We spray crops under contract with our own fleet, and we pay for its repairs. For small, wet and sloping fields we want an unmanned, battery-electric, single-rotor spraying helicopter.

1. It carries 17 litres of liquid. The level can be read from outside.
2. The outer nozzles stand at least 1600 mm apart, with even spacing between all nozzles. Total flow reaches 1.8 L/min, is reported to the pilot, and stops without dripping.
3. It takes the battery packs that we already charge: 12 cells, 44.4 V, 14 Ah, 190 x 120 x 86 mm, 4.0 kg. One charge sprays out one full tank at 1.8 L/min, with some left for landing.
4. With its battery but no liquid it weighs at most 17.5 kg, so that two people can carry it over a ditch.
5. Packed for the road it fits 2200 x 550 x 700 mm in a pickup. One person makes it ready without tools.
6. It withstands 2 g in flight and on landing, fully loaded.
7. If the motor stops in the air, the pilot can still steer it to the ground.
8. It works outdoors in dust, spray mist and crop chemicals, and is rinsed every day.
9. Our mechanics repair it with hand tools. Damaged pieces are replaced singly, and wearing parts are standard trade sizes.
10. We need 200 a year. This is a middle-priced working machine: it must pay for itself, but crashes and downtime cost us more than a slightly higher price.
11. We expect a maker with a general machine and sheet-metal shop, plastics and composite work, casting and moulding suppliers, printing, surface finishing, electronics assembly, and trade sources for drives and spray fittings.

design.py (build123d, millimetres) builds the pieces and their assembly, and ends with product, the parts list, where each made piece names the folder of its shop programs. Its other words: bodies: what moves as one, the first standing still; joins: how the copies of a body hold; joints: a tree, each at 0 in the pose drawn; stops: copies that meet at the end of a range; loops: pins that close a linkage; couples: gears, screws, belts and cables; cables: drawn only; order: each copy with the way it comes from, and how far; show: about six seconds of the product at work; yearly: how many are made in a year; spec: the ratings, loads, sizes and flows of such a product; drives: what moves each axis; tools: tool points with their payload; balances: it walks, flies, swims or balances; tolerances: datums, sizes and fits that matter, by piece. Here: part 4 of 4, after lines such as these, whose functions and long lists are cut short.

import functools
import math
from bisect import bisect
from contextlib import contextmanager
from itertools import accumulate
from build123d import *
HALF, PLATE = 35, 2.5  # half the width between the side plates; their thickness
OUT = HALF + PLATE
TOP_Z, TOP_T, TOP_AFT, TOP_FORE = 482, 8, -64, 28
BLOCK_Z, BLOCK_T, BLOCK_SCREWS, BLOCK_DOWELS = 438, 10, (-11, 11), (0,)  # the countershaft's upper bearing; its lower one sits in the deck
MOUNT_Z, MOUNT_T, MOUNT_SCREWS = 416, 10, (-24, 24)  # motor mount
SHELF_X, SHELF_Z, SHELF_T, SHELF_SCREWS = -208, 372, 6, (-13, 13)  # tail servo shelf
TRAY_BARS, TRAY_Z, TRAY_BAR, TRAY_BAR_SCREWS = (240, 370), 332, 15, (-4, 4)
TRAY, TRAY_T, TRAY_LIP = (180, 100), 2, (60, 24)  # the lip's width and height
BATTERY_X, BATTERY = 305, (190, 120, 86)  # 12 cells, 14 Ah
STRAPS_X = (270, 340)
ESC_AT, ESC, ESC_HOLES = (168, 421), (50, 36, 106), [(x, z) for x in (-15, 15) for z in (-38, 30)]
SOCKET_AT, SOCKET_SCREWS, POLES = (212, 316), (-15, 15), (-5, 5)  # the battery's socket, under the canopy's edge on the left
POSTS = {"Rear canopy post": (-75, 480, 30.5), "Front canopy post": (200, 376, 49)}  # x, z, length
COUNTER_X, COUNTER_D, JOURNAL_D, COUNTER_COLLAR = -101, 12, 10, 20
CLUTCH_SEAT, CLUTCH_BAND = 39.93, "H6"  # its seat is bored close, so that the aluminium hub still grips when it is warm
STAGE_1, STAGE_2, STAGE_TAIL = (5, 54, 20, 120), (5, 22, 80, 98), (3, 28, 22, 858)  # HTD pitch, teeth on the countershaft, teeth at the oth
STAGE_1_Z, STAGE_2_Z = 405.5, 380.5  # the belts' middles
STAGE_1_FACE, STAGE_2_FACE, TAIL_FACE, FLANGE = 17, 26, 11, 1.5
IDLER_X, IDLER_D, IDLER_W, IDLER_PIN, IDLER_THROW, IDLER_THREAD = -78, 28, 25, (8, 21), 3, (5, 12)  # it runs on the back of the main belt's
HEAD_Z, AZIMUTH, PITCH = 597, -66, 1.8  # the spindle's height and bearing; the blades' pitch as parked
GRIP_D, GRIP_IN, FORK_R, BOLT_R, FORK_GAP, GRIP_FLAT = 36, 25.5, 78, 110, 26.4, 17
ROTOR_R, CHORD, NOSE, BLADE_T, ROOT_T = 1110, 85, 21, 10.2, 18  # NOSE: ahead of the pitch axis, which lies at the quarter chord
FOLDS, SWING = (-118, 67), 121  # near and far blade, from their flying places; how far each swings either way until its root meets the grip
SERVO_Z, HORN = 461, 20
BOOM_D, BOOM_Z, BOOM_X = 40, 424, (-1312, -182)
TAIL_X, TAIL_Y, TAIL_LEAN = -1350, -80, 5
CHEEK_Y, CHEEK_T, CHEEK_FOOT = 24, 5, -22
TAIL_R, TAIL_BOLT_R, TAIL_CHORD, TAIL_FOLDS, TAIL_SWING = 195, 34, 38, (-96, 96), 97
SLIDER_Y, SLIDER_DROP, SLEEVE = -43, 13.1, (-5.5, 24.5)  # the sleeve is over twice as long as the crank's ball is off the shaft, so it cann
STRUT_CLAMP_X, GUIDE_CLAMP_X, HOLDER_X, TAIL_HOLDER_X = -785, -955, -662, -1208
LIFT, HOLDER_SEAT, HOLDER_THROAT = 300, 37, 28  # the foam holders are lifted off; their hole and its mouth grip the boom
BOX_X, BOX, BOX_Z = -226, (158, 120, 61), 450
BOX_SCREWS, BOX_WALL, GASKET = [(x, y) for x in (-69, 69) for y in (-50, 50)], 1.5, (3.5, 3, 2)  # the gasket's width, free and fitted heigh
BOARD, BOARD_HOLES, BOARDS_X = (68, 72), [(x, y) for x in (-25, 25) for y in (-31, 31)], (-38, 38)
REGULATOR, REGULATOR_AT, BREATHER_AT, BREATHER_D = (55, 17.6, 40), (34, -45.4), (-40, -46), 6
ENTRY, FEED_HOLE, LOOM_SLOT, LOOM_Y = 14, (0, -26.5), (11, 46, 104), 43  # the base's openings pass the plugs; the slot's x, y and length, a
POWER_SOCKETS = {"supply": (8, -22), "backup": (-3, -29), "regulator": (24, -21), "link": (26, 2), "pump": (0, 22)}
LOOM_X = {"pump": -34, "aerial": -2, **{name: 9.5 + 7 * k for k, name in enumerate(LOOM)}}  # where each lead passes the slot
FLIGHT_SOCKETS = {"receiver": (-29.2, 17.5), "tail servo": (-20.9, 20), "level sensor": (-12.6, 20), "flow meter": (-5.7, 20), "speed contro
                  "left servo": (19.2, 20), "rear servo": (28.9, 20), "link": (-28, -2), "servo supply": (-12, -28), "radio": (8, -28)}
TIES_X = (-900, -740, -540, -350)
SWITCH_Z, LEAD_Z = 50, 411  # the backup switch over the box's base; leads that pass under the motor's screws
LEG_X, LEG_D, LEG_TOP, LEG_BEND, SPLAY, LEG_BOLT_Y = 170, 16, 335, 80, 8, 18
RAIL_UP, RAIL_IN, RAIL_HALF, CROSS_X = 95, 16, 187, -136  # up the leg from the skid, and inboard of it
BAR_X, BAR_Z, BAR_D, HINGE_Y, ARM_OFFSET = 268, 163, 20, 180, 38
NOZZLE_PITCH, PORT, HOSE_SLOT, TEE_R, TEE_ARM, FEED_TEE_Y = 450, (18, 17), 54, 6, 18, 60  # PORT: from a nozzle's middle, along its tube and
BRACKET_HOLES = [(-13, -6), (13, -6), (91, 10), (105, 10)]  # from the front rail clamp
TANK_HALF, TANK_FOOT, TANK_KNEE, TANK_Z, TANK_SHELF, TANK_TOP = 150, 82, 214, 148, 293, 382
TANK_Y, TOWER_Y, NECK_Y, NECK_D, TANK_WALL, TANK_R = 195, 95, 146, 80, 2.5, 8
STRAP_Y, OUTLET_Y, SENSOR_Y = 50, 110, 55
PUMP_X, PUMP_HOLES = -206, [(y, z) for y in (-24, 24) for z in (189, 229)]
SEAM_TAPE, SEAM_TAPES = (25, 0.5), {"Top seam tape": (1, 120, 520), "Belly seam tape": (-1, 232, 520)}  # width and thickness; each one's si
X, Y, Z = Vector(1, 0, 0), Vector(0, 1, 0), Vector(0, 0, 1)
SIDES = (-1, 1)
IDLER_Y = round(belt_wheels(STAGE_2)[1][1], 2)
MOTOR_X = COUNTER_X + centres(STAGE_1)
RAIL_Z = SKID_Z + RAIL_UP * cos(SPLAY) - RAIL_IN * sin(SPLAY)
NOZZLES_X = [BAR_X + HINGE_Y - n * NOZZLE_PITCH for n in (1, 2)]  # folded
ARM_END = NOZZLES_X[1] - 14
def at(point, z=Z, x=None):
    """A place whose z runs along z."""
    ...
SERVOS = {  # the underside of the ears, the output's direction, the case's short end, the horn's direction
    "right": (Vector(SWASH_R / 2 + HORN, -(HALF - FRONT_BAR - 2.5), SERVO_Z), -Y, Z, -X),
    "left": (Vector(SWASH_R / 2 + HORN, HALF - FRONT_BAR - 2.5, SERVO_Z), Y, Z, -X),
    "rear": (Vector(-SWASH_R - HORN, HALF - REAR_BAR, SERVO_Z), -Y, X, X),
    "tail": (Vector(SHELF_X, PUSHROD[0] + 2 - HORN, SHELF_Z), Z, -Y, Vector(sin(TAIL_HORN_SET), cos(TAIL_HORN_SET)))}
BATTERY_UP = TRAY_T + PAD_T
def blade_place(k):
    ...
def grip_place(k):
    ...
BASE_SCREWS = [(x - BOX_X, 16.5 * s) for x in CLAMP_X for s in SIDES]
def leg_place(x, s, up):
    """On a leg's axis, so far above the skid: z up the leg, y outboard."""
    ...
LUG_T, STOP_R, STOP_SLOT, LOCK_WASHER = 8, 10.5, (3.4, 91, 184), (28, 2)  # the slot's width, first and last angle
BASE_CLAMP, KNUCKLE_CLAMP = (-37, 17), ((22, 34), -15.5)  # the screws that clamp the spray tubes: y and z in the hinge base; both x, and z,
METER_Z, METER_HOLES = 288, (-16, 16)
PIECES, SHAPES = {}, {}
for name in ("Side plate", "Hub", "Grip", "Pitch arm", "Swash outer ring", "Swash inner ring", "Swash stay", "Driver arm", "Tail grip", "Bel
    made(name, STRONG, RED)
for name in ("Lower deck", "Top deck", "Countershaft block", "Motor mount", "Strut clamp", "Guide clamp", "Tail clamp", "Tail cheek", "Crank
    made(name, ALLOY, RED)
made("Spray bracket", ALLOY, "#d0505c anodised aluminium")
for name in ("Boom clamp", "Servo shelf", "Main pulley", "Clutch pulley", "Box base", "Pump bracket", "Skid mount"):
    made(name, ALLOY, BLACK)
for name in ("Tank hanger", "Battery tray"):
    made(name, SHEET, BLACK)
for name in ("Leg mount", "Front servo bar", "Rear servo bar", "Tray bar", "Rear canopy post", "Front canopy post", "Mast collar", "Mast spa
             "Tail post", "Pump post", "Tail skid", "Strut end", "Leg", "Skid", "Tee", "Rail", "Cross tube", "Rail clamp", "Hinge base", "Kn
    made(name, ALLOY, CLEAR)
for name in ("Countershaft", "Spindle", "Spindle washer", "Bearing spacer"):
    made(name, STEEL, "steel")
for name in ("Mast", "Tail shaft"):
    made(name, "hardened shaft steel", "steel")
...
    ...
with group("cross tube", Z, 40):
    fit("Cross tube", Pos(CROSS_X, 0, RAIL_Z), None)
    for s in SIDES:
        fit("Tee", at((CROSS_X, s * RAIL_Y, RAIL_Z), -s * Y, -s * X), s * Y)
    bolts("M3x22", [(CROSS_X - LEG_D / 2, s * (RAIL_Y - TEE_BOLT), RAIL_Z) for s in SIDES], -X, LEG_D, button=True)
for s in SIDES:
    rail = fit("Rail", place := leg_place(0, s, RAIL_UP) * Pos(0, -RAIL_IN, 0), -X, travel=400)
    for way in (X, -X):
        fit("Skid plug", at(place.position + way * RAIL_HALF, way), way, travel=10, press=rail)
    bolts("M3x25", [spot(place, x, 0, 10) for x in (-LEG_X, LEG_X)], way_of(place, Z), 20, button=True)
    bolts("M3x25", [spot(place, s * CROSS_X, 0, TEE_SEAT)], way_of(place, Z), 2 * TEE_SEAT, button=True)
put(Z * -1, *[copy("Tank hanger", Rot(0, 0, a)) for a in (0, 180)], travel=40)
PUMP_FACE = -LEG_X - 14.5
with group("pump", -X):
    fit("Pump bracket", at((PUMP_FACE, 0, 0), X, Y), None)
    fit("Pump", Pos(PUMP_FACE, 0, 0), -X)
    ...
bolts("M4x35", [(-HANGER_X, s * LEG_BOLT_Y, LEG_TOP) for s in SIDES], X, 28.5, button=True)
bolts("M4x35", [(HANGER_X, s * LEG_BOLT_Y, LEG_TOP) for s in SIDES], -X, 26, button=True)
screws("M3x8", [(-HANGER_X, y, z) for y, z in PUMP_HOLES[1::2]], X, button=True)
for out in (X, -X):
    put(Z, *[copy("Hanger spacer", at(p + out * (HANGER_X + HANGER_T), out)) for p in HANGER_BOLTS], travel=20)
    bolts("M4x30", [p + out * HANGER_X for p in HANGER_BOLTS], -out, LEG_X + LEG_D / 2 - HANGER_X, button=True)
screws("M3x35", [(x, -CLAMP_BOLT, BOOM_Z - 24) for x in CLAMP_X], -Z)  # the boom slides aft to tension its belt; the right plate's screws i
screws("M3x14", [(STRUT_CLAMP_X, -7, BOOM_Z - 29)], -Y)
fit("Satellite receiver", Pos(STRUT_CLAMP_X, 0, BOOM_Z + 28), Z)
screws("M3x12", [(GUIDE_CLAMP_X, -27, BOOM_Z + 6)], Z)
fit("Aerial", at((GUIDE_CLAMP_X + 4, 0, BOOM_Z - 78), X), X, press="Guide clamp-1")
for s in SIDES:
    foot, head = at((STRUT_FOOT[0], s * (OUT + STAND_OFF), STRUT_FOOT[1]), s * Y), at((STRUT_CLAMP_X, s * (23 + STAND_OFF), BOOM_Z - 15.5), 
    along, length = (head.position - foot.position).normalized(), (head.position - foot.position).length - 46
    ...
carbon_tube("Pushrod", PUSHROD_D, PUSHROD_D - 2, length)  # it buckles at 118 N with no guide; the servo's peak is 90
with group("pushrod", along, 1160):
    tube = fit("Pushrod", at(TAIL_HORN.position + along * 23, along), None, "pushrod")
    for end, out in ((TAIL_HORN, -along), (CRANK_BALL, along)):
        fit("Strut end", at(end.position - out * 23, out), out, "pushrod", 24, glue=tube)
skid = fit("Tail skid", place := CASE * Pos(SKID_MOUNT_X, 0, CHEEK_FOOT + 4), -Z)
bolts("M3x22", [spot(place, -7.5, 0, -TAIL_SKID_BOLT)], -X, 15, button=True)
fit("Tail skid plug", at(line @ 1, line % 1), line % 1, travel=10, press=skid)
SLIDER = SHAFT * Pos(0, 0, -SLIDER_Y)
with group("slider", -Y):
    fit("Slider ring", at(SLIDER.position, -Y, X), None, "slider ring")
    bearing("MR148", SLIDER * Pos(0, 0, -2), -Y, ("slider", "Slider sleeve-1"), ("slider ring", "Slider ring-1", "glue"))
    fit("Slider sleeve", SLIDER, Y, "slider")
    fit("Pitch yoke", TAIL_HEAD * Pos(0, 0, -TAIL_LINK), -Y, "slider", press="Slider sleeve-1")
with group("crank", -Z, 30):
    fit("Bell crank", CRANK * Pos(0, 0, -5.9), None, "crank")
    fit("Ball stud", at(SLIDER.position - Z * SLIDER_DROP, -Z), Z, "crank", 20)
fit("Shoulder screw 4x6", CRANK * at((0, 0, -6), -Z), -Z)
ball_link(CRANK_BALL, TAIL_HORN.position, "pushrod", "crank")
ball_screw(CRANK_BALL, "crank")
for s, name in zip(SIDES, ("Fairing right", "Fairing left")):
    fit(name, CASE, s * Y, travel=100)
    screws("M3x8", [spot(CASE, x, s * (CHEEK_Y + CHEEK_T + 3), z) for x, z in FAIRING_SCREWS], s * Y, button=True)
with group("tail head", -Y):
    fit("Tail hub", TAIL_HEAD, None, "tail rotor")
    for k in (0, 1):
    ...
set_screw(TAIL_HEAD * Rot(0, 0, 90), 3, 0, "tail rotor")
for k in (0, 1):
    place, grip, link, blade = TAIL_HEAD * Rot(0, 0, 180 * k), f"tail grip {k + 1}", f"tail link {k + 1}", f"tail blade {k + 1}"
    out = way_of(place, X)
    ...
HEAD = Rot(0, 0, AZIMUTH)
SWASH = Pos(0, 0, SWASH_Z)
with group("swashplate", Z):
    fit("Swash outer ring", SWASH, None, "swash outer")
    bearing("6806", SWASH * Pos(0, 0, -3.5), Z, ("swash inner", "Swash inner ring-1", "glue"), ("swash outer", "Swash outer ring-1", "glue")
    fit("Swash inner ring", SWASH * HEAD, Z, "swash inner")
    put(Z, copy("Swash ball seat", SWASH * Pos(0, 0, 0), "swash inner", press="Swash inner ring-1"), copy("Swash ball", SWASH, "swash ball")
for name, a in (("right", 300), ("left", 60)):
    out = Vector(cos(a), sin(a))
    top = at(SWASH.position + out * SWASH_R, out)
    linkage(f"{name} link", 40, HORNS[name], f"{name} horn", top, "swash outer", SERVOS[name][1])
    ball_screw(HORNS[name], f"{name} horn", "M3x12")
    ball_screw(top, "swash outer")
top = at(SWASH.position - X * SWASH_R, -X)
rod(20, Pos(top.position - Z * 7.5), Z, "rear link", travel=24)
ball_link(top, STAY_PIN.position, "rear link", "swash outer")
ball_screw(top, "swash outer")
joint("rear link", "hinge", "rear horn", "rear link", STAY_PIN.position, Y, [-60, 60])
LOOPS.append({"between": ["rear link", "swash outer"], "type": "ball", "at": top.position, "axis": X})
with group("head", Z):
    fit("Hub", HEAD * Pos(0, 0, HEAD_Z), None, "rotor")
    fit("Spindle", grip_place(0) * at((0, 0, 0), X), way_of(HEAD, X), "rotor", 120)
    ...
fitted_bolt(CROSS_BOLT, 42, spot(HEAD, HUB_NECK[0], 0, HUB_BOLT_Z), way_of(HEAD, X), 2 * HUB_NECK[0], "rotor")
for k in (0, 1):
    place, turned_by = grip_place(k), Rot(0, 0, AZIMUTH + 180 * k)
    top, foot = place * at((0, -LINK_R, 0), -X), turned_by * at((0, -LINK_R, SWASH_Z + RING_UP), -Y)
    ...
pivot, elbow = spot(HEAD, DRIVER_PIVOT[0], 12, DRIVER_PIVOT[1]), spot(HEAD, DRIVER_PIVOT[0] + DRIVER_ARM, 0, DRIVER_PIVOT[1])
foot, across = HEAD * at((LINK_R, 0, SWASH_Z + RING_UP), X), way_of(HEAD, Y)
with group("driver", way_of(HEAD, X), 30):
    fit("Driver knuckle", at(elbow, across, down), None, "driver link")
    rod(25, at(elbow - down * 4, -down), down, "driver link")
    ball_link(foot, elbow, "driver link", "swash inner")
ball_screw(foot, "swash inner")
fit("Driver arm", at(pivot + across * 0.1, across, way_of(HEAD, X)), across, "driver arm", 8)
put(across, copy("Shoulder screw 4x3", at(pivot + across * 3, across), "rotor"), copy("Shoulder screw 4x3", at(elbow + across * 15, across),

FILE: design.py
# Electronics
BASE = Pos(BOX_X, 0, BOX_Z)
with group("electronics", Z):
    fit("Box base", BASE, None)
    fit("Box gasket", BASE * Pos(0, 0, 2), Z, travel=8, glue="Box base-1")
    fit("Breather", BASE * Pos(*BREATHER_AT), -Z, travel=8)
    fit("Servo regulator", BASE * Pos(*REGULATOR_AT, 2), Z, glue="Box base-1")  # on thermal tape, so that the base cools it
    for x, stand in zip(BOARDS_X, ("Board standoff", "Board damper")):
        put(Z, *[copy(stand, BASE * Pos(x + u, v, 2)) for u, v in BOARD_HOLES])
        screws("M3x6", [spot(BASE, x + u, v, 0) for u, v in BOARD_HOLES], -Z, button=True)
screws("M3x8", [spot(BASE, x, y, 2) for x, y in BASE_SCREWS], Z, button=True)
put(Z, copy("Feed grommet", BASE * Pos(*FEED_HOLE)), copy("Loom grommet", BASE * Pos(*LOOM_SLOT[:2])), travel=8)  # round the leads, once their plugs are through
for x, name in zip(BOARDS_X, ("Power board", "Flight board")):
    fit(name, BASE * Pos(x, 0, 12), Z)
    screws("M3x6", [spot(BASE, x + u, v, 13.6) for u, v in BOARD_HOLES], Z, button=True)
with group("cover", Z):
    fit("Box cover", BASE * Pos(0, 0, 2), None)
    put(-Z, *[copy("Insert", BASE * at((x, y, 2), -Z), press="Box cover-1") for x, y in BOX_SCREWS])  # they are pressed in hot, and their knurl holds
    fit("Backup switch", BASE * at((BOARDS_X[0], BOX[1] / 2, SWITCH_Z), Y), Y, travel=24, glue="Box cover-1")
    fit("Radio", BASE * at((BOARDS_X[1], 0, BOX[2] + 0.2), -Z), -Z, glue="Box cover-1")
    fit("Backup battery", BASE * at((BOARDS_X[0], 0, BOX[2] + 0.2), -Z), -Z, glue="Box cover-1")  # both lie on hook and loop tape, and come off by hand
screws("M3x8", [spot(BASE, x, y, 0) for x, y in BOX_SCREWS], -Z, button=True)

# Tanks and spray boom
for k, s in enumerate(SIDES):
    place = Rot(0, 0, 90 - 90 * s)
    with group(f"tank {k + 1}", [Z * 8, Y * s * 260]):
        tank = fit("Tank", place, None, rests=["Tank hanger-1", "Tank hanger-2"])
        fit("Filler neck", place * Pos(0, NECK_Y, TANK_TOP), Z, travel=8, weld=tank)
        fit("Outlet nipple", place * Pos(0, OUTLET_Y, TANK_Z), -Z, travel=8, weld=tank)
        fit("Tank cap", place * Pos(0, NECK_Y, TANK_TOP + 2), Z)
    fit("Tank outlet", Pos(0, s * OUTLET_Y, TANK_Z - 14), -Z, travel=14)
    fit("Tank strap", at((0, s * STRAP_Y, 0), -Y, X), "tied", tie=[tank, "Tank hanger-1", "Tank hanger-2"])
    face = leg_place(LEG_X, s, RAIL_UP)
    out = way_of(face, Y)
    fit("Spray bracket", at(spot(face, 0, 12.5 + 1.5 * s, 0), -s * out, X), out)
    screws("M3x8", [spot(face, s * x, 14, z) for x, z in BRACKET_HOLES[:2]], out, button=True)


def nozzle(place, way, body, tube, travel):
    holder = fit("Nozzle body", place, way, body, travel, clamp=tube)
    screws("M3x10", [spot(place, 0, 15.5, 5)], Z, body)
    fit("Nozzle cap", place, -Z, body, 20, press=holder)  # a quarter turn of its bayonet holds it


carbon_tube("Spray bar", BAR_D, BAR_D - 2, 2 * (HINGE_Y - 22))
with group("spray bar", X):
    fit("Spray bar", at((BAR_X, 22 - HINGE_Y, BAR_Z), Y), None)
    nozzle(Pos(BAR_X, 0, BAR_Z) * Rot(0, 0, 90), Y, "frame", "Spray bar-1", 220)
    for s in SIDES:
        base = fit("Hinge base", place := Pos(BAR_X, s * HINGE_Y, BAR_Z) * Rot(0, 0, 90 - 90 * s), s * Y, clamp="Spray bar-1")
        screws("M3x14", [spot(place, -7, *BASE_CLAMP)], way_of(place, -X), button=True)
        fit("Stop pin", Pos(BAR_X, s * (HINGE_Y + STOP_R), BAR_Z - LUG_T / 2 - 7), Z, press=base)
for k, s in enumerate(SIDES):
    face, body, hinge = leg_place(LEG_X, s, RAIL_UP), f"spray arm {k + 1}", Pos(BAR_X, s * HINGE_Y, BAR_Z)
    screws("M3x8", [spot(face, s * x, 14, z) for x, z in BRACKET_HOLES[2:]], way_of(face, Y), button=True)
    with group(body, Z, 12):
        tube = fit("Spray arm", at((ARM_END, s * (HINGE_Y + ARM_OFFSET), BAR_Z), X, Z), None, body)
        for x in NOZZLES_X:
            nozzle(Pos(x, s * (HINGE_Y + ARM_OFFSET), BAR_Z), -X, body, tube, 520)
        last = f"Nozzle body-{len(PLACES['Nozzle body'])}"
        fit("Port plug", at((NOZZLES_X[-1] - PORT[0], s * (HINGE_Y + ARM_OFFSET), BAR_Z + PORT[1]), -X), -X, body, 9, press=last)  # the port's collet holds it
        fit("Tube plug", at((ARM_END, s * (HINGE_Y + ARM_OFFSET), BAR_Z), -X), -X, body, press=tube)
        fit("Knuckle", place := hinge * Rot(90 - 90 * s, 0, 0), X, body, clamp=tube)
        screws("M3x14", [spot(place, x, ARM_OFFSET + 7, KNUCKLE_CLAMP[1]) for x in KNUCKLE_CLAMP[0]], way_of(place, Y), body, True)
    washer = fit("Lock washer", hinge * Pos(0, 0, LUG_T / 2) * Rot(0, 0, 90 - 90 * s), Z, travel=10)
    fit("Lock knob", hinge * Pos(0, 0, LUG_T / 2 + LOCK_WASHER[1]), Z, travel=30)
    joint(f"spray fold {k + 1}", "hinge", "frame", body, hinge.position, -s * Z, [0, 90], holds_by=[washer, f"Knuckle-{k + 1}"])

FEED_TEE, SUCTION_TEE = Vector(BAR_X, FEED_TEE_Y, BAR_Z + BAR_D / 2 + TEE_R), Vector(CROSS_X, 0, RAIL_Z + LEG_D / 2 + TEE_R)
for name, point, z, tie, tube in (("Feed tee", FEED_TEE, BAR_Z, "Bar tie", "Spray bar-1"), ("Suction tee", SUCTION_TEE, RAIL_Z, "Cross tube tie", "Cross tube-1")):
    tee = fit(name, at(point, -Y, Z), Z, travel=14)
    for s in SIDES:
        fit(tie, at((point.X, point.Y + s * 11, z), Y, Z), "tied", tie=[tee, tube])
sensor = fit("Level sensor", at(SUCTION_TEE + Y * SENSOR_Y, Y), Z, travel=14)
fit("Cross tube tie", at((CROSS_X, SENSOR_Y, RAIL_Z), Y, Z), "tied", tie=[sensor, "Cross tube-1"])
for x in TIES_X:
    fit("Boom tie", at((x, 0, BOOM_Z), X, -Z), "tied", tie="Boom-1")

# Battery, canopy, blades and their holders
fit("Battery tray", Pos(BATTERY_X, 0, TRAY_Z), Z)
screws("M3x8", [(x, 20 * s, TRAY_Z + TRAY_T) for x in TRAY_BARS for s in SIDES], Z, button=True)
fit("Battery pad", Pos(BATTERY_X, 0, TRAY_Z + TRAY_T), Z, glue="Battery tray-1")
fit("Lip pad", at((BATTERY_X + BATTERY[0] / 2, 0, TRAY_Z + TRAY_T + TRAY_LIP[1] / 2), X, Y), Z, travel=30, glue="Battery tray-1")

fit("Battery", Pos(BATTERY_X, 0, TRAY_Z + BATTERY_UP), Z, travel=140, rests="Battery pad-1")
for x in STRAPS_X:
    fit("Battery strap", at((x, 0, TRAY_Z), X, Y), "tied", tie=["Battery-1", "Battery tray-1"])
CANOPY_SEATS = [at((x, s * (OUT + length), z), s * Y) for s in SIDES for x, z, length in POSTS.values()]
with group("canopy", X, 620):
    fit("Canopy right", Pos(), None)
    tapes = [fit(name, Pos(), Y, glue="Canopy right-1") for name in SEAM_TAPES]
    fit("Canopy left", Pos(), Y, glue=["Canopy right-1", *tapes])
    for seat in CANOPY_SEATS:
        fit("Grommet", seat, way_of(seat, -Z), travel=9)
for seat in CANOPY_SEATS:
    fit("Thumb screw", seat * Pos(0, 0, 8), way_of(seat, Z), travel=16)
fit("Blade holder", at((HOLDER_X, 0, BOOM_Z), X, Y), Z, "holder", 60)
fit("Tail blade holder", at((TAIL_HOLDER_X, 0, BOOM_Z), X, Y), Z, "tail holder", 100)
for k, s in enumerate(SIDES):
    place, body, up = blade_place(k), f"blade {k + 1}", way_of(grip_place(k), Z)
    with group(body, way_of(grip_place(k), X), 120):
        blade = fit("Main blade", place, None, body)
        for side in SIDES:
            fit("Blade bush", place * at((0, 0, side * ROOT_T / 2), side * Z, X), up * side, body, glue=blade)
    fitted_bolt(6, 45, spot(place, 0, 0, GRIP_FLAT), up, 2 * GRIP_FLAT, f"grip {k + 1}")
    joint(f"fold {k + 1}", "hinge", f"grip {k + 1}", body, place.position, up, [-SWING - FOLDS[k], SWING - FOLDS[k]], holds_by=[f"Grip-{k + 1}", f"Blade bush-{2 * k + 1}"],
          after={"holder": LIFT, **({"fold 1": -FOLDS[0]} if k else {})})
# The plug is the isolator: it goes in last and comes out first, from the side, with the canopy on.
fit("Battery plug", SOCKET, Y, travel=40, press="Battery socket-1")  # its sprung contacts hold it

# ---------------------------------------------------------------- joints and drives
FREED = {"fold 1": 10, "fold 2": -10}  # the blades, swung out of their holder
SPREAD = {"holder": LIFT, "fold 1": -FOLDS[0], "fold 2": -FOLDS[1], "tail fold 1": -TAIL_FOLDS[0], "tail fold 2": -TAIL_FOLDS[1]}
joint("holder", "slide", "frame", "holder", (HOLDER_X, 0, BOOM_Z), Z, [0, LIFT], loose=True, after=FREED)
joint("tail holder", "slide", "frame", "tail holder", (TAIL_HOLDER_X, 0, BOOM_Z), Z, [0, LIFT], loose=True)
joint("main rotor", "hinge", "frame", "rotor", (0, 0, TOP_Z + 4), -Z, after=SPREAD)
joint("countershaft", "hinge", "frame", "countershaft", (COUNTER_X, 0, BLOCK_Z + 4), -Z)
joint("idler", "hinge", "frame", "idler", (IDLER_X, IDLER_Y, STAGE_2_Z), -Z)
joint("motor", "hinge", "frame", "motor", (MOTOR_X, 0, MOUNT_Z + 20), -Z)
joint("tail rotor", "hinge", "frame", "tail rotor", (TAIL_X, -CHEEK_Y, BOOM_Z), -Y)
for name, (point, axis, _, arm) in SERVOS.items():
    joint(f"{name} servo", "hinge", "frame", f"{name} horn", point + axis * 10, axis if name == "tail" else arm.cross(Z), [-22, 36] if name == "tail" else [-45, 45], after=SPREAD)
joint("collective", "slide", "rotor", "swash ball", SWASH.position, Z, [-15, 15])
joint("cyclic", "ball", "swash ball", "swash inner", SWASH.position, Z, [-13, 13])
joint("swash bearing", "hinge", "swash inner", "swash outer", SWASH.position, Z)
joint("driver arm", "hinge", "rotor", "driver arm", pivot, across, [-45, 45])
joint("driver link", "hinge", "driver arm", "driver link", elbow + across * 13.5, across, [-60, 60])
LOOPS.append({"between": ["driver link", "swash inner"], "type": "ball", "at": foot.position, "axis": way_of(HEAD, X)})
joint("pushrod", "ball", "tail horn", "pushrod", TAIL_HORN.position, X, [-45, 45])
joint("crank", "hinge", "frame", "crank", CRANK.position, Z, [-10, 15])
LOOPS.append({"between": ["pushrod", "crank"], "type": "ball", "at": CRANK_BALL.position, "axis": Z})
joint("slider", "slide", "tail rotor", "slider", SLIDER.position, Y, [-4.5, 7])
joint("slider bearing", "hinge", "slider", "slider ring", SLIDER.position, Y)
LOOPS.append({"between": ["slider ring", "crank"], "type": "slot", "at": SLIDER.position - Z * SLIDER_DROP, "axis": X, "along": Z})


# ---------------------------------------------------------------- cables and hoses
CABLES = []
LEAD, RED_LEAD, WHITE_LEAD, HOSE = "black rubber", "#c01c20 rubber", "#d8d8d4 plastic", "#e8a8b0 plastic"


def cable(d, finish, *way):
    """Along a polygon whose corners are rounded to 3.4 diameters. A name among the corners says which body carries those that follow."""
    body, corners, through = "frame", [], []
    for item in way:
        if isinstance(item, str):
            body = item
        else:
            corners.append((body, Vector(item)))
    headings = [(b - a).normalized() for (_, a), (_, b) in zip(corners, corners[1:])]
    for (body, p), u, v in zip(corners[1:], headings, headings[1:]):
        t = 3.4 * d * math.tan(math.radians(u.get_angle(v)) / 2)
        through += [[body, p - u * t, u], [body, p + v * t, v]] if t > 0.5 else [[body, p, u]]
    CABLES.append({"d": d, "finish": finish, "through": [[*corners[0], headings[0]], *through, [*corners[-1], headings[-1]]]})


def rising(board_x, socket, height=36):
    """A socket on one of the two boards, and the corner above it."""
    return [spot(BASE, board_x + socket[0], socket[1], z) for z in (13.6, height)]


def loom(name, z):
    """From its board over to the slot, and down outside the left plate."""
    foot, top = rising(BOARDS_X[0], POWER_SOCKETS[name]) if name == "pump" else rising(BOARDS_X[1], FLIGHT_SOCKETS[name])
    return [foot, top, (BOX_X + LOOM_X[name], LOOM_Y, top.Z), (BOX_X + LOOM_X[name], LOOM_Y, z)]


def in_box(*points):
    return [spot(BASE, *p) for p in points]


UNDER_BOOM = BOOM_Z - BOOM_D / 2 - 1.6
ESC_TOP, ESC_FOOT, BATTERY_TOP = ESC_AT[1] + ESC[2] / 2, ESC_AT[1] - ESC[2] / 2, TRAY_Z + BATTERY_UP + BATTERY[2]
for x, y, finish in zip(POLES, (9, 2), (RED_LEAD, LEAD)):  # battery, plug, socket, speed controller
    p, q = spot(SOCKET, x, -9, 33.5), spot(SOCKET, x, 0, -4)
    cable(6, finish, (p.X + 14, 26, BATTERY_TOP), (p.X + 14, 26, BATTERY_TOP + 22), (p.X + 14, p.Y, BATTERY_TOP + 22), (p.X, p.Y, p.Z + 12), p)
    cable(6, finish, q, (q.X, y, q.Z), (189, y, 346), (189, y, ESC_FOOT))
for x, y in ((150, -13), (157, -19.5), (164, -26)):  # the motor's phases
    cable(6, LEAD, (x, 28.5, ESC_TOP), (x, 28.5, ESC_TOP + 22), (x, y, ESC_TOP + 22), (x, y, 432), (MOTOR_X + math.sqrt(30 ** 2 - y * y), y, 432))
cable(3.5, LEAD, spot(SOCKET, 0, 7, -PLATE), (SOCKET_AT[0], -6, SOCKET_AT[1] - 7), spot(FUSE, POLES[1], 0, -16), spot(FUSE, POLES[1], 0, 0))
cable(3.5, LEAD, spot(FUSE, -10, 7, 5.5), (SOCKET_AT[0] - 10, -LOOM_Y, 345), (189, -LOOM_Y, 362), (189, -LOOM_Y, LEAD_Z), (18, -LOOM_Y, LEAD_Z), (-4, -LOOM_Y, 433), (-30, -29.5, 433), (-146, -29.5, 433),
      (-176, -30, 394), (BOX_X, FEED_HOLE[1], 394), spot(BASE, *FEED_HOLE, 36), *rising(BOARDS_X[0], POWER_SOCKETS["supply"])[::-1])
cable(3, LEAD, *rising(BOARDS_X[0], POWER_SOCKETS["link"]), *rising(BOARDS_X[1], FLIGHT_SOCKETS["link"])[::-1])
cable(2.5, LEAD, *rising(BOARDS_X[1], FLIGHT_SOCKETS["radio"], 54), spot(BASE, BOARDS_X[1] + FLIGHT_SOCKETS["radio"][0], -14, 54))
y, end, top = REGULATOR_AT[1], REGULATOR_AT[0] - REGULATOR[0] / 2, 2 + REGULATOR[2]  # the servo regulator's feed, output, backup battery and switch
cable(2.5, LEAD, *rising(BOARDS_X[0], POWER_SOCKETS["regulator"], 28), *in_box((BOARDS_X[0] + POWER_SOCKETS["regulator"][0], y, 28), (end, y, 28)))
cable(4, RED_LEAD, *rising(BOARDS_X[1], FLIGHT_SOCKETS["servo supply"], 57), *in_box((56, y, 57), (56, y, top)))
cable(3, LEAD, *in_box((-10, -8, 54), (2, -8, 54), (2, y, 54), (25, y, 54), (25, y, top)))
cable(2, LEAD, *in_box((BOARDS_X[0], BOX[1] / 2 - 20, SWITCH_Z), (BOARDS_X[0], 24, SWITCH_Z), (-6, 24, SWITCH_Z), (-6, y - 5, SWITCH_Z), (12, y - 5, SWITCH_Z), (12, y - 5, top)))
cable(1.8, LEAD, *rising(BOARDS_X[0], POWER_SOCKETS["backup"], 32), *in_box((BOARDS_X[0] - 3, -10, 32), (BOARDS_X[0] - 3, -10, BOX[2] - 13.8)))  # the backup battery's voltage
cable(3, LEAD, *loom("pump", 384), (PUMP_X - 22, 24, 330), (PUMP_X - 8, 0, 290), (PUMP_X - 8, 0, 260))
cable(2.5, LEAD, *loom("rear servo", 436), (-135, 45, 436), (-118, 45, SERVO_Z), (SERVOS["rear"][0].X - 30.3, 45, SERVO_Z))
for name, z, y in (("left servo", 431, 6), ("right servo", 425, -6)):
    cable(2.5, LEAD, *loom(name, z), (-20, LOOM_Y, z), (0, LOOM_Y, z + 11), (16, LOOM_Y, z + 11), (16, y, z + 11), (SERVOS["left"][0].X - 10, y, z + 11))
cable(2.5, LEAD, *loom("speed controller", 419), (26, LOOM_Y, 419), (40, LOOM_Y, LEAD_Z), (120, LOOM_Y, LEAD_Z), (140, 45, LEAD_Z), (ESC_AT[0], 45, LEAD_Z), (ESC_AT[0], HALF, LEAD_Z))
cable(2.5, LEAD, *loom("tail servo", 391), (SHELF_X - 7, 22, 391), (SHELF_X - 7, 22, SHELF_Z + 10))
cable(2.5, LEAD, *loom("flow meter", 316), (PUMP_FACE - 8, 0, 316), (PUMP_FACE - 8, 0, METER_Z + 11))
cable(2.5, LEAD, *loom("level sensor", 330), (-172, 66, 250), (-172, 66, SUCTION_TEE.Z), (CROSS_X - TEE_R, 66, SUCTION_TEE.Z))
cable(2.5, WHITE_LEAD, *loom("receiver", 427), (-250, LOOM_Y + 4, 427), (-286, LOOM_Y + 4, 427), (-304, 17, 404), (-324, -1.1, UNDER_BOOM), (-752, -1.1, UNDER_BOOM), (-756, -16, 405), (-752, -25, BOOM_Z),
      (-748, -16, 446), (-742, -6, 458), (STRUT_CLAMP_X + 30, -6, 458))
cable(1.8, LEAD, spot(BASE, BOARDS_X[1] - 23, 0, 54), *in_box((LOOM_X["aerial"], 0, 54), (LOOM_X["aerial"], LOOM_Y, 54)), (BOX_X + LOOM_X["aerial"], LOOM_Y, 432), (-250, LOOM_Y + 4, 432), (-292, LOOM_Y + 4, 432), (-312, 18, 406),
      (-332, 1.2, UNDER_BOOM), (-758, 1.2, UNDER_BOOM), (-772, -14, 398), (-800, -14, 398), (-830, 0, UNDER_BOOM), (GUIDE_CLAMP_X + 9, 0, UNDER_BOOM), (GUIDE_CLAMP_X + 9, 0, BOOM_Z - 73))

# Tanks, tee, pump, flow meter, tee, nozzles. The loop ahead of each hinge is longest when the arm is folded.
METER_X, PORT_Z = PUMP_FACE - 13, BAR_Z + PORT[1]
for s in SIDES:
    cable(8, LEAD, (-28, s * OUTLET_Y, TANK_Z - 23), (-60, s * OUTLET_Y, TANK_Z - 23), SUCTION_TEE + Y * s * OUTLET_Y, SUCTION_TEE + Y * s * TEE_ARM)
cable(8, LEAD, SUCTION_TEE - X * TEE_ARM, SUCTION_TEE - X * 46, (PUMP_X, 66, SUCTION_TEE.Z), (PUMP_X, 66, 178), (PUMP_X, 33, 178))
cable(8, LEAD, (PUMP_X, -33, 178), (PUMP_X, -62, 178), (METER_X, -62, METER_Z), (METER_X, -12.5, METER_Z))
cable(6, HOSE, (METER_X, 12.5, METER_Z), (METER_X, 38, METER_Z), (-150, 32, TANK_SHELF + 7), (206, 30, TANK_SHELF + 7), (206, FEED_TEE_Y, FEED_TEE.Z), FEED_TEE - X * TEE_ARM)
cable(6, HOSE, FEED_TEE - Y * TEE_ARM, (BAR_X, PORT[0], PORT_Z))
for k, (s, start) in enumerate(zip(SIDES, (Vector(BAR_X, -PORT[0], PORT_Z), FEED_TEE + Y * TEE_ARM))):
    y, arm = s * (HINGE_Y + ARM_OFFSET), f"spray arm {k + 1}"
    onto = lambda x, side: [(x + side * (HOSE_SLOT + 16), y, BAR_Z), (x + side * (HOSE_SLOT - 16), y, PORT_Z), (x + side * PORT[0], y, PORT_Z)]
    cable(6, HOSE, start, start + Y * s * 20, (BAR_X + 88, s * 160, BAR_Z - 14), arm, (BAR_X + 88, y, BAR_Z), (BAR_X + 40, y, BAR_Z), *onto(NOZZLES_X[0], 1))
    cable(6, HOSE, arm, *onto(NOZZLES_X[0], -1)[::-1], *onto(NOZZLES_X[1], 1))


def in_tree_order(joints, reached=("frame",)):
    ready = [j for j in joints if j["on"] in reached]
    return ready + in_tree_order([j for j in joints if j["on"] not in reached], [j["moves"] for j in ready]) if ready else joints


if __name__ == "__main__":
    assembly = Compound(children=[
        *[place * piece("Lower deck") for place in PLACES["Lower deck"]],  # Lower deck
        *[place * piece("Bearing 6902 inner") for place in PLACES["Bearing 6902 inner"]],  # Bearing 6902 inner
        *[place * piece("Bearing 6902 outer") for place in PLACES["Bearing 6902 outer"]],  # Bearing 6902 outer
        *[place * piece("Bearing 6000 inner") for place in PLACES["Bearing 6000 inner"]],  # Bearing 6000 inner
        *[place * piece("Bearing 6000 outer") for place in PLACES["Bearing 6000 outer"]],  # Bearing 6000 outer
        *[place * piece("Mast") for place in PLACES["Mast"]],  # Mast
        *[place * piece("Mast collar") for place in PLACES["Mast collar"]],  # Mast collar
        *[place * piece("Collar pin") for place in PLACES["Collar pin"]],  # Collar pin
        *[place * piece("Main pulley") for place in PLACES["Main pulley"]],  # Main pulley
        *[place * piece("Fitted bolt M5x36") for place in PLACES["Fitted bolt M5x36"]],  # Fitted bolt M5x36
        *[place * piece("Washer M5") for place in PLACES["Washer M5"]],  # Washer M5
        *[place * piece("Lock nut M5") for place in PLACES["Lock nut M5"]],  # Lock nut M5
        *[place * piece("Mast spacer") for place in PLACES["Mast spacer"]],  # Mast spacer
        *[place * piece("Countershaft") for place in PLACES["Countershaft"]],  # Countershaft
        *[place * piece("Key") for place in PLACES["Key"]],  # Key
        *[place * piece("Counter pulley") for place in PLACES["Counter pulley"]],  # Counter pulley
        *[place * piece("Set screw") for place in PLACES["Set screw"]],  # Set screw
        *[place * piece("Main belt") for place in PLACES["Main belt"]],  # Main belt
        *[place * piece("Idler stud") for place in PLACES["Idler stud"]],  # Idler stud
        *[place * piece("Idler sleeve") for place in PLACES["Idler sleeve"]],  # Idler sleeve
        *[place * piece("Idler roller") for place in PLACES["Idler roller"]],  # Idler roller
        *[place * piece("Button screw M5x10") for place in PLACES["Button screw M5x10"]],  # Button screw M5x10
        *[place * piece("Cap screw M5x16") for place in PLACES["Cap screw M5x16"]],  # Cap screw M5x16
        *[place * piece("Clutch pulley") for place in PLACES["Clutch pulley"]],  # Clutch pulley
        *[place * piece("Sprag clutch") for place in PLACES["Sprag clutch"]],  # Sprag clutch
        *[place * piece("Tail drive pulley") for place in PLACES["Tail drive pulley"]],  # Tail drive pulley
        *[place * piece("Side plate") for place in PLACES["Side plate"]],  # Side plate
        *[place * piece("Front servo bar") for place in PLACES["Front servo bar"]],  # Front servo bar
        *[place * piece("Servo case") for place in PLACES["Servo case"]],  # Servo case
        *[place * piece("Servo output") for place in PLACES["Servo output"]],  # Servo output
        *[place * piece("Button screw M3x16") for place in PLACES["Button screw M3x16"]],  # Button screw M3x16
        *[place * piece("Lock nut M3") for place in PLACES["Lock nut M3"]],  # Lock nut M3
        *[place * piece("Rear canopy post") for place in PLACES["Rear canopy post"]],  # Rear canopy post
        *[place * piece("Button screw M3x8") for place in PLACES["Button screw M3x8"]],  # Button screw M3x8
        *[place * piece("Front canopy post") for place in PLACES["Front canopy post"]],  # Front canopy post
        *[place * piece("Speed controller") for place in PLACES["Speed controller"]],  # Speed controller
        *[place * piece("Cap screw M3x8") for place in PLACES["Cap screw M3x8"]],  # Cap screw M3x8
        *[place * piece("Battery socket") for place in PLACES["Battery socket"]],  # Battery socket
        *[place * piece("Cable clip") for place in PLACES["Cable clip"]],  # Cable clip
        *[place * piece("Dowel") for place in PLACES["Dowel"]],  # Dowel
        *[place * piece("Motor mount") for place in PLACES["Motor mount"]],  # Motor mount
        *[place * piece("Motor stator") for place in PLACES["Motor stator"]],  # Motor stator
        *[place * piece("Motor rotor") for place in PLACES["Motor rotor"]],  # Motor rotor
        *[place * piece("Cap screw M4x12") for place in PLACES["Cap screw M4x12"]],  # Cap screw M4x12
        *[place * piece("Motor key") for place in PLACES["Motor key"]],  # Motor key
        *[place * piece("Motor pinion") for place in PLACES["Motor pinion"]],  # Motor pinion
        *[place * piece("Circlip") for place in PLACES["Circlip"]],  # Circlip
        *[place * piece("Cap screw M4x10") for place in PLACES["Cap screw M4x10"]],  # Cap screw M4x10
        *[place * piece("Motor belt") for place in PLACES["Motor belt"]],  # Motor belt
        *[place * piece("Mast seal") for place in PLACES["Mast seal"]],  # Mast seal
        *[place * piece("Thrust 51102 shaft washer") for place in PLACES["Thrust 51102 shaft washer"]],  # Thrust 51102 shaft washer
        *[place * piece("Thrust 51102 housing washer") for place in PLACES["Thrust 51102 housing washer"]],  # Thrust 51102 housing washer
        *[place * piece("Top deck") for place in PLACES["Top deck"]],  # Top deck
        *[place * piece("Keeper washer") for place in PLACES["Keeper washer"]],  # Keeper washer
        *[place * piece("Keeper screw with thread lock") for place in PLACES["Keeper screw with thread lock"]],  # Keeper screw with thread lock
        *[place * piece("Leg mount") for place in PLACES["Leg mount"]],  # Leg mount
        *[place * piece("Boom clamp") for place in PLACES["Boom clamp"]],  # Boom clamp
        *[place * piece("Tray bar") for place in PLACES["Tray bar"]],  # Tray bar
        *[place * piece("Boom") for place in PLACES["Boom"]],  # Boom
        *[place * piece("Strut clamp") for place in PLACES["Strut clamp"]],  # Strut clamp
        *[place * piece("Guide clamp") for place in PLACES["Guide clamp"]],  # Guide clamp
        *[place * piece("Pushrod bush") for place in PLACES["Pushrod bush"]],  # Pushrod bush
        *[place * piece("Tail cheek") for place in PLACES["Tail cheek"]],  # Tail cheek
        *[place * piece("Bearing F696 inner") for place in PLACES["Bearing F696 inner"]],  # Bearing F696 inner
        *[place * piece("Bearing F696 outer") for place in PLACES["Bearing F696 outer"]],  # Bearing F696 outer
        *[place * piece("Crank bracket") for place in PLACES["Crank bracket"]],  # Crank bracket
        *[place * piece("Button screw M3x10") for place in PLACES["Button screw M3x10"]],  # Button screw M3x10
        *[place * piece("Tail clamp") for place in PLACES["Tail clamp"]],  # Tail clamp
        *[place * piece("Skid mount") for place in PLACES["Skid mount"]],  # Skid mount
        *[place * piece("Tail post") for place in PLACES["Tail post"]],  # Tail post
        *[place * piece("Tail shaft") for place in PLACES["Tail shaft"]],  # Tail shaft
        *[place * piece("Tail pulley") for place in PLACES["Tail pulley"]],  # Tail pulley
        *[place * piece("Tail belt") for place in PLACES["Tail belt"]],  # Tail belt
        *[place * piece("Countershaft block") for place in PLACES["Countershaft block"]],  # Countershaft block
        *[place * piece("Cap screw M3x14") for place in PLACES["Cap screw M3x14"]],  # Cap screw M3x14
        *[place * piece("Rear servo bar") for place in PLACES["Rear servo bar"]],  # Rear servo bar
        *[place * piece("Button screw M3x25") for place in PLACES["Button screw M3x25"]],  # Button screw M3x25
        *[place * piece("Servo shelf") for place in PLACES["Servo shelf"]],  # Servo shelf
        *[place * piece("Tail servo case") for place in PLACES["Tail servo case"]],  # Tail servo case
        *[place * piece("Tail servo output") for place in PLACES["Tail servo output"]],  # Tail servo output
        *[place * piece("Servo horn") for place in PLACES["Servo horn"]],  # Servo horn
        *[place * piece("Button screw M3x6") for place in PLACES["Button screw M3x6"]],  # Button screw M3x6
        *[place * piece("Link eye") for place in PLACES["Link eye"]],  # Link eye
        *[place * piece("Link ball") for place in PLACES["Link ball"]],  # Link ball
        *[place * piece("Button screw M3x12") for place in PLACES["Button screw M3x12"]],  # Button screw M3x12
        *[place * piece("Swash stay") for place in PLACES["Swash stay"]],  # Swash stay
        *[place * piece("Shoulder screw 4x10") for place in PLACES["Shoulder screw 4x10"]],  # Shoulder screw 4x10
        *[place * piece("Fuse holder") for place in PLACES["Fuse holder"]],  # Fuse holder
        *[place * piece("Skid") for place in PLACES["Skid"]],  # Skid
        *[place * piece("Tee") for place in PLACES["Tee"]],  # Tee
        *[place * piece("Skid plug") for place in PLACES["Skid plug"]],  # Skid plug
        *[place * piece("Leg") for place in PLACES["Leg"]],  # Leg
        *[place * piece("Rail clamp") for place in PLACES["Rail clamp"]],  # Rail clamp
        *[place * piece("Cap screw M3x40") for place in PLACES["Cap screw M3x40"]],  # Cap screw M3x40
        *[place * piece("Button screw M3x22") for place in PLACES["Button screw M3x22"]],  # Button screw M3x22
        *[place * piece("Cross tube") for place in PLACES["Cross tube"]],  # Cross tube
        *[place * piece("Rail") for place in PLACES["Rail"]],  # Rail
        *[place * piece("Tank hanger") for place in PLACES["Tank hanger"]],  # Tank hanger
        *[place * piece("Pump bracket") for place in PLACES["Pump bracket"]],  # Pump bracket
        *[place * piece("Pump") for place in PLACES["Pump"]],  # Pump
        *[place * piece("Cap screw M3x10") for place in PLACES["Cap screw M3x10"]],  # Cap screw M3x10
        *[place * piece("Pump post") for place in PLACES["Pump post"]],  # Pump post
        *[place * piece("Cap screw M3x12") for place in PLACES["Cap screw M3x12"]],  # Cap screw M3x12
        *[place * piece("Flow meter") for place in PLACES["Flow meter"]],  # Flow meter
        *[place * piece("Button screw M4x35") for place in PLACES["Button screw M4x35"]],  # Button screw M4x35
        *[place * piece("Lock nut M4") for place in PLACES["Lock nut M4"]],  # Lock nut M4
        *[place * piece("Hanger spacer") for place in PLACES["Hanger spacer"]],  # Hanger spacer
        *[place * piece("Button screw M4x30") for place in PLACES["Button screw M4x30"]],  # Button screw M4x30
        *[place * piece("Cap screw M3x35") for place in PLACES["Cap screw M3x35"]],  # Cap screw M3x35
        *[place * piece("Satellite receiver") for place in PLACES["Satellite receiver"]],  # Satellite receiver
        *[place * piece("Aerial") for place in PLACES["Aerial"]],  # Aerial
        *[place * piece("Strut") for place in PLACES["Strut"]],  # Strut
        *[place * piece("Strut end") for place in PLACES["Strut end"]],  # Strut end
        *[place * piece("Button screw M3x14") for place in PLACES["Button screw M3x14"]],  # Button screw M3x14
        *[place * piece("Pushrod") for place in PLACES["Pushrod"]],  # Pushrod
        *[place * piece("Tail skid") for place in PLACES["Tail skid"]],  # Tail skid
        *[place * piece("Tail skid plug") for place in PLACES["Tail skid plug"]],  # Tail skid plug
        *[place * piece("Slider ring") for place in PLACES["Slider ring"]],  # Slider ring
        *[place * piece("Bearing MR148 inner") for place in PLACES["Bearing MR148 inner"]],  # Bearing MR148 inner
        *[place * piece("Bearing MR148 outer") for place in PLACES["Bearing MR148 outer"]],  # Bearing MR148 outer
        *[place * piece("Slider sleeve") for place in PLACES["Slider sleeve"]],  # Slider sleeve
        *[place * piece("Pitch yoke") for place in PLACES["Pitch yoke"]],  # Pitch yoke

        *[place * piece("Bell crank") for place in PLACES["Bell crank"]],  # Bell crank
        *[place * piece("Ball stud") for place in PLACES["Ball stud"]],  # Ball stud
        *[place * piece("Shoulder screw 4x6") for place in PLACES["Shoulder screw 4x6"]],  # Shoulder screw 4x6
        *[place * piece("Fairing right") for place in PLACES["Fairing right"]],  # Fairing right
        *[place * piece("Fairing left") for place in PLACES["Fairing left"]],  # Fairing left
        *[place * piece("Tail hub") for place in PLACES["Tail hub"]],  # Tail hub
        *[place * piece("Tail grip") for place in PLACES["Tail grip"]],  # Tail grip
        *[place * piece("Bearing MR126 inner") for place in PLACES["Bearing MR126 inner"]],  # Bearing MR126 inner
        *[place * piece("Bearing MR126 outer") for place in PLACES["Bearing MR126 outer"]],  # Bearing MR126 outer
        *[place * piece("Thrust F6-12M shaft washer") for place in PLACES["Thrust F6-12M shaft washer"]],  # Thrust F6-12M shaft washer
        *[place * piece("Thrust F6-12M housing washer") for place in PLACES["Thrust F6-12M housing washer"]],  # Thrust F6-12M housing washer
        *[place * piece("Tail shim") for place in PLACES["Tail shim"]],  # Tail shim
        *[place * piece("Button screw M4x6") for place in PLACES["Button screw M4x6"]],  # Button screw M4x6
        *[place * piece("Tail link") for place in PLACES["Tail link"]],  # Tail link
        *[place * piece("Shoulder screw 4x3") for place in PLACES["Shoulder screw 4x3"]],  # Shoulder screw 4x3
        *[place * piece("Tail blade") for place in PLACES["Tail blade"]],  # Tail blade
        *[place * piece("Fitted bolt M3x20") for place in PLACES["Fitted bolt M3x20"]],  # Fitted bolt M3x20
        *[place * piece("Washer M3") for place in PLACES["Washer M3"]],  # Washer M3
        *[place * piece("Swash outer ring") for place in PLACES["Swash outer ring"]],  # Swash outer ring
        *[place * piece("Bearing 6806 inner") for place in PLACES["Bearing 6806 inner"]],  # Bearing 6806 inner
        *[place * piece("Bearing 6806 outer") for place in PLACES["Bearing 6806 outer"]],  # Bearing 6806 outer
        *[place * piece("Swash inner ring") for place in PLACES["Swash inner ring"]],  # Swash inner ring
        *[place * piece("Swash ball seat") for place in PLACES["Swash ball seat"]],  # Swash ball seat
        *[place * piece("Swash ball") for place in PLACES["Swash ball"]],  # Swash ball
        *[place * piece("Rod M3x40") for place in PLACES["Rod M3x40"]],  # Rod M3x40
        *[place * piece("Rod M3x20") for place in PLACES["Rod M3x20"]],  # Rod M3x20
        *[place * piece("Hub") for place in PLACES["Hub"]],  # Hub
        *[place * piece("Spindle") for place in PLACES["Spindle"]],  # Spindle
        *[place * piece("Damper") for place in PLACES["Damper"]],  # Damper
        *[place * piece("Damper washer") for place in PLACES["Damper washer"]],  # Damper washer
        *[place * piece("Grip") for place in PLACES["Grip"]],  # Grip
        *[place * piece("Pitch arm") for place in PLACES["Pitch arm"]],  # Pitch arm
        *[place * piece("Cap screw M4x14") for place in PLACES["Cap screw M4x14"]],  # Cap screw M4x14
        *[place * piece("Thrust 51100 shaft washer") for place in PLACES["Thrust 51100 shaft washer"]],  # Thrust 51100 shaft washer
        *[place * piece("Thrust 51100 housing washer") for place in PLACES["Thrust 51100 housing washer"]],  # Thrust 51100 housing washer
        *[place * piece("Bearing spacer") for place in PLACES["Bearing spacer"]],  # Bearing spacer
        *[place * piece("Spindle washer") for place in PLACES["Spindle washer"]],  # Spindle washer
        *[place * piece("Cap screw M6x16") for place in PLACES["Cap screw M6x16"]],  # Cap screw M6x16
        *[place * piece("Fitted bolt M5x42") for place in PLACES["Fitted bolt M5x42"]],  # Fitted bolt M5x42
        *[place * piece("Rod M3x50") for place in PLACES["Rod M3x50"]],  # Rod M3x50
        *[place * piece("Driver knuckle") for place in PLACES["Driver knuckle"]],  # Driver knuckle
        *[place * piece("Rod M3x25") for place in PLACES["Rod M3x25"]],  # Rod M3x25
        *[place * piece("Driver arm") for place in PLACES["Driver arm"]],  # Driver arm
        *[place * piece("Box base") for place in PLACES["Box base"]],  # Box base
        *[place * piece("Box gasket") for place in PLACES["Box gasket"]],  # Box gasket
        *[place * piece("Breather") for place in PLACES["Breather"]],  # Breather
        *[place * piece("Servo regulator") for place in PLACES["Servo regulator"]],  # Servo regulator
        *[place * piece("Board standoff") for place in PLACES["Board standoff"]],  # Board standoff
        *[place * piece("Board damper") for place in PLACES["Board damper"]],  # Board damper
        *[place * piece("Feed grommet") for place in PLACES["Feed grommet"]],  # Feed grommet
        *[place * piece("Loom grommet") for place in PLACES["Loom grommet"]],  # Loom grommet
        *[place * piece("Power board") for place in PLACES["Power board"]],  # Power board
        *[place * piece("Flight board") for place in PLACES["Flight board"]],  # Flight board
        *[place * piece("Box cover") for place in PLACES["Box cover"]],  # Box cover
        *[place * piece("Insert") for place in PLACES["Insert"]],  # Insert
        *[place * piece("Backup switch") for place in PLACES["Backup switch"]],  # Backup switch
        *[place * piece("Radio") for place in PLACES["Radio"]],  # Radio
        *[place * piece("Backup battery") for place in PLACES["Backup battery"]],  # Backup battery
        *[place * piece("Tank") for place in PLACES["Tank"]],  # Tank
        *[place * piece("Filler neck") for place in PLACES["Filler neck"]],  # Filler neck
        *[place * piece("Outlet nipple") for place in PLACES["Outlet nipple"]],  # Outlet nipple
        *[place * piece("Tank cap") for place in PLACES["Tank cap"]],  # Tank cap
        *[place * piece("Tank outlet") for place in PLACES["Tank outlet"]],  # Tank outlet
        *[place * piece("Tank strap") for place in PLACES["Tank strap"]],  # Tank strap
        *[place * piece("Spray bracket") for place in PLACES["Spray bracket"]],  # Spray bracket
        *[place * piece("Spray bar") for place in PLACES["Spray bar"]],  # Spray bar
        *[place * piece("Nozzle body") for place in PLACES["Nozzle body"]],  # Nozzle body
        *[place * piece("Nozzle cap") for place in PLACES["Nozzle cap"]],  # Nozzle cap
        *[place * piece("Hinge base") for place in PLACES["Hinge base"]],  # Hinge base
        *[place * piece("Stop pin") for place in PLACES["Stop pin"]],  # Stop pin
        *[place * piece("Spray arm") for place in PLACES["Spray arm"]],  # Spray arm
        *[place * piece("Port plug") for place in PLACES["Port plug"]],  # Port plug
        *[place * piece("Tube plug") for place in PLACES["Tube plug"]],  # Tube plug
        *[place * piece("Knuckle") for place in PLACES["Knuckle"]],  # Knuckle
        *[place * piece("Lock washer") for place in PLACES["Lock washer"]],  # Lock washer
        *[place * piece("Lock knob") for place in PLACES["Lock knob"]],  # Lock knob
        *[place * piece("Feed tee") for place in PLACES["Feed tee"]],  # Feed tee
        *[place * piece("Bar tie") for place in PLACES["Bar tie"]],  # Bar tie
        *[place * piece("Suction tee") for place in PLACES["Suction tee"]],  # Suction tee
        *[place * piece("Cross tube tie") for place in PLACES["Cross tube tie"]],  # Cross tube tie
        *[place * piece("Level sensor") for place in PLACES["Level sensor"]],  # Level sensor
        *[place * piece("Boom tie") for place in PLACES["Boom tie"]],  # Boom tie
        *[place * piece("Battery tray") for place in PLACES["Battery tray"]],  # Battery tray
        *[place * piece("Battery pad") for place in PLACES["Battery pad"]],  # Battery pad
        *[place * piece("Lip pad") for place in PLACES["Lip pad"]],  # Lip pad
        *[place * piece("Battery") for place in PLACES["Battery"]],  # Battery
        *[place * piece("Battery strap") for place in PLACES["Battery strap"]],  # Battery strap
        *[place * piece("Canopy right") for place in PLACES["Canopy right"]],  # Canopy right
        *[place * piece("Top seam tape") for place in PLACES["Top seam tape"]],  # Top seam tape
        *[place * piece("Belly seam tape") for place in PLACES["Belly seam tape"]],  # Belly seam tape
        *[place * piece("Canopy left") for place in PLACES["Canopy left"]],  # Canopy left
        *[place * piece("Grommet") for place in PLACES["Grommet"]],  # Grommet
        *[place * piece("Thumb screw") for place in PLACES["Thumb screw"]],  # Thumb screw
        *[place * piece("Blade holder") for place in PLACES["Blade holder"]],  # Blade holder
        *[place * piece("Tail blade holder") for place in PLACES["Tail blade holder"]],  # Tail blade holder
        *[place * piece("Main blade") for place in PLACES["Main blade"]],  # Main blade
        *[place * piece("Blade bush") for place in PLACES["Blade bush"]],  # Blade bush
        *[place * piece("Fitted bolt M6x45") for place in PLACES["Fitted bolt M6x45"]],  # Fitted bolt M6x45
        *[place * piece("Washer M6") for place in PLACES["Washer M6"]],  # Washer M6
        *[place * piece("Lock nut M6") for place in PLACES["Lock nut M6"]],  # Lock nut M6
        *[place * piece("Battery plug") for place in PLACES["Battery plug"]],  # Battery plug
    ])

product = {
    "name": "Crop spraying helicopter, 17 L",
    "yearly": 200,
    "pieces": PIECES,
    "bodies": BODIES,
    "joins": JOINS,
    "tolerances": {"Clutch pulley": {"features": [{"at": [CLUTCH_SEAT / 2, 0, STAGE_1_FACE / 2], "size": CLUTCH_BAND}]}},
    "joints": in_tree_order(JOINTS),
    "loops": LOOPS,
    "stops": [{"joint": f"spray fold {k}", "at": end, "between": [f"Knuckle-{k}", f"{stop}-{k}"]} for k in (1, 2) for end, stop in ((0, "Stop pin"), (90, "Hinge base"))],
    "couples": [{"follows": "countershaft", "drive": "main rotor", "between": ["Counter pulley-1", "Main pulley-1"], "belt": "Main belt-1"},
                {"follows": "idler", "drive": "countershaft", "between": ["Idler roller-1", "Counter pulley-1"], "belt": "Main belt-1", "crossed": True},
                {"follows": "motor", "drive": "countershaft", "between": ["Motor pinion-1", "Clutch pulley-1"], "belt": "Motor belt-1"},
                {"follows": "tail rotor", "drive": "countershaft", "ratio": STAGE_TAIL[1] / STAGE_TAIL[2], "between": ["Tail pulley-1", "Tail drive pulley-1"], "belt": "Tail belt-1"}],
    # The motor gives 3.4 N m rated and 4.9 at its peak; through 9.82 : 1 and two belts, less the tail rotor's share, that leaves the main rotor these. A full hover takes 3.6 of its 5 kW.
    "drives": [{"joint": "main rotor", "by": ["Motor stator-1", "Motor rotor-1"], "rated": 29, "peak": 42, "speed": 7800},
               *[{"joint": f"{name} servo", "by": [f"Servo case-{k + 1}", f"Servo output-{k + 1}"], "rated": 1.4, "peak": 4, "speed": 460} for k, name in enumerate(("left", "rear", "right"))],
               {"joint": "tail servo", "by": ["Tail servo case-1", "Tail servo output-1"], "rated": 0.6, "peak": 1.8, "speed": 1000}],
    "tools": [{"on": "Tank-1", "at": [0, -100, 260], "payload_kg": 8.5}, {"on": "Tank-2", "at": [0, 100, 260], "payload_kg": 8.5}],
    "balances": True,

    # Rails  44.4 V, 95 A in a full hover and 165 A peak: battery, 200 A anti-spark plug (the isolator), speed controller, three 8 AWG phases to the motor.
    #        44.4 V, 4.2 A peak: socket, 7.5 A fuse opposite it, power board; from there the servo regulator, and through a 5 A fuse two step-down converters.
    #        12 V, 2.1 A: power board, low-side switch, pump lead.
    #        7.4 V for the servos, 6 A rated and 19 A peak: 25 A regulator, XT60, a plane of the flight board, four 10 A sockets. The regulator keeps the backup battery
    #        apart until the main supply fails, and feeds nothing back; the switch on the box turns it on, and the flight board reads both batteries' voltage.
    #        7 V for the avionics, 0.5 A: its own converter and a blocking diode on the power board, link; a second diode feeds it from the servos' rail if that fails.
    #        5 V, 0.3 A: flight board, leads to satellite receiver and compass, radio, flow meter and level sensor.  3.3 V, 0.1 A: processor, gyros, barometer.
    # The flight board sends the pulses for servos, speed controller and pump switch. The radio's throttle hold stops motor and pump.
    "cables": CABLES,
    "order": STEPS[0],
    "show": [{"move": {**FREED, "tail holder": LIFT, "spray fold 1": 45, "spray fold 2": 45}, "seconds": 0.7},
             {"move": {**SPREAD, "spray fold 1": 90, "spray fold 2": 90}, "seconds": 1.5},
             {"move": {"main rotor": 360, "left servo": 25, "right servo": 25, "rear servo": 25, "tail servo": 25}, "seconds": 1.8},
             {"move": {"main rotor": 1080, "left servo": 28, "right servo": 0, "rear servo": -6, "tail servo": -15}, "seconds": 2}],
    "spec": {"grams": 14500, "size": [1985, 455, 620], "volts": 44.4,  # 10.5 kg empty, and the 4 kg battery
             "loads": [{"on": "Hub-1", "newtons": 620, "way": [0, 0, 1], "at": [0, 0, HEAD_Z]}],  # 31.5 kg at 2 g
             "flows": [{"of": "water", "bar": 3, "in": [0, s * OUTLET_Y, TANK_Z], "out": [BAR_X, 0, BAR_Z - 70], "bore": 1} for s in SIDES]},
}
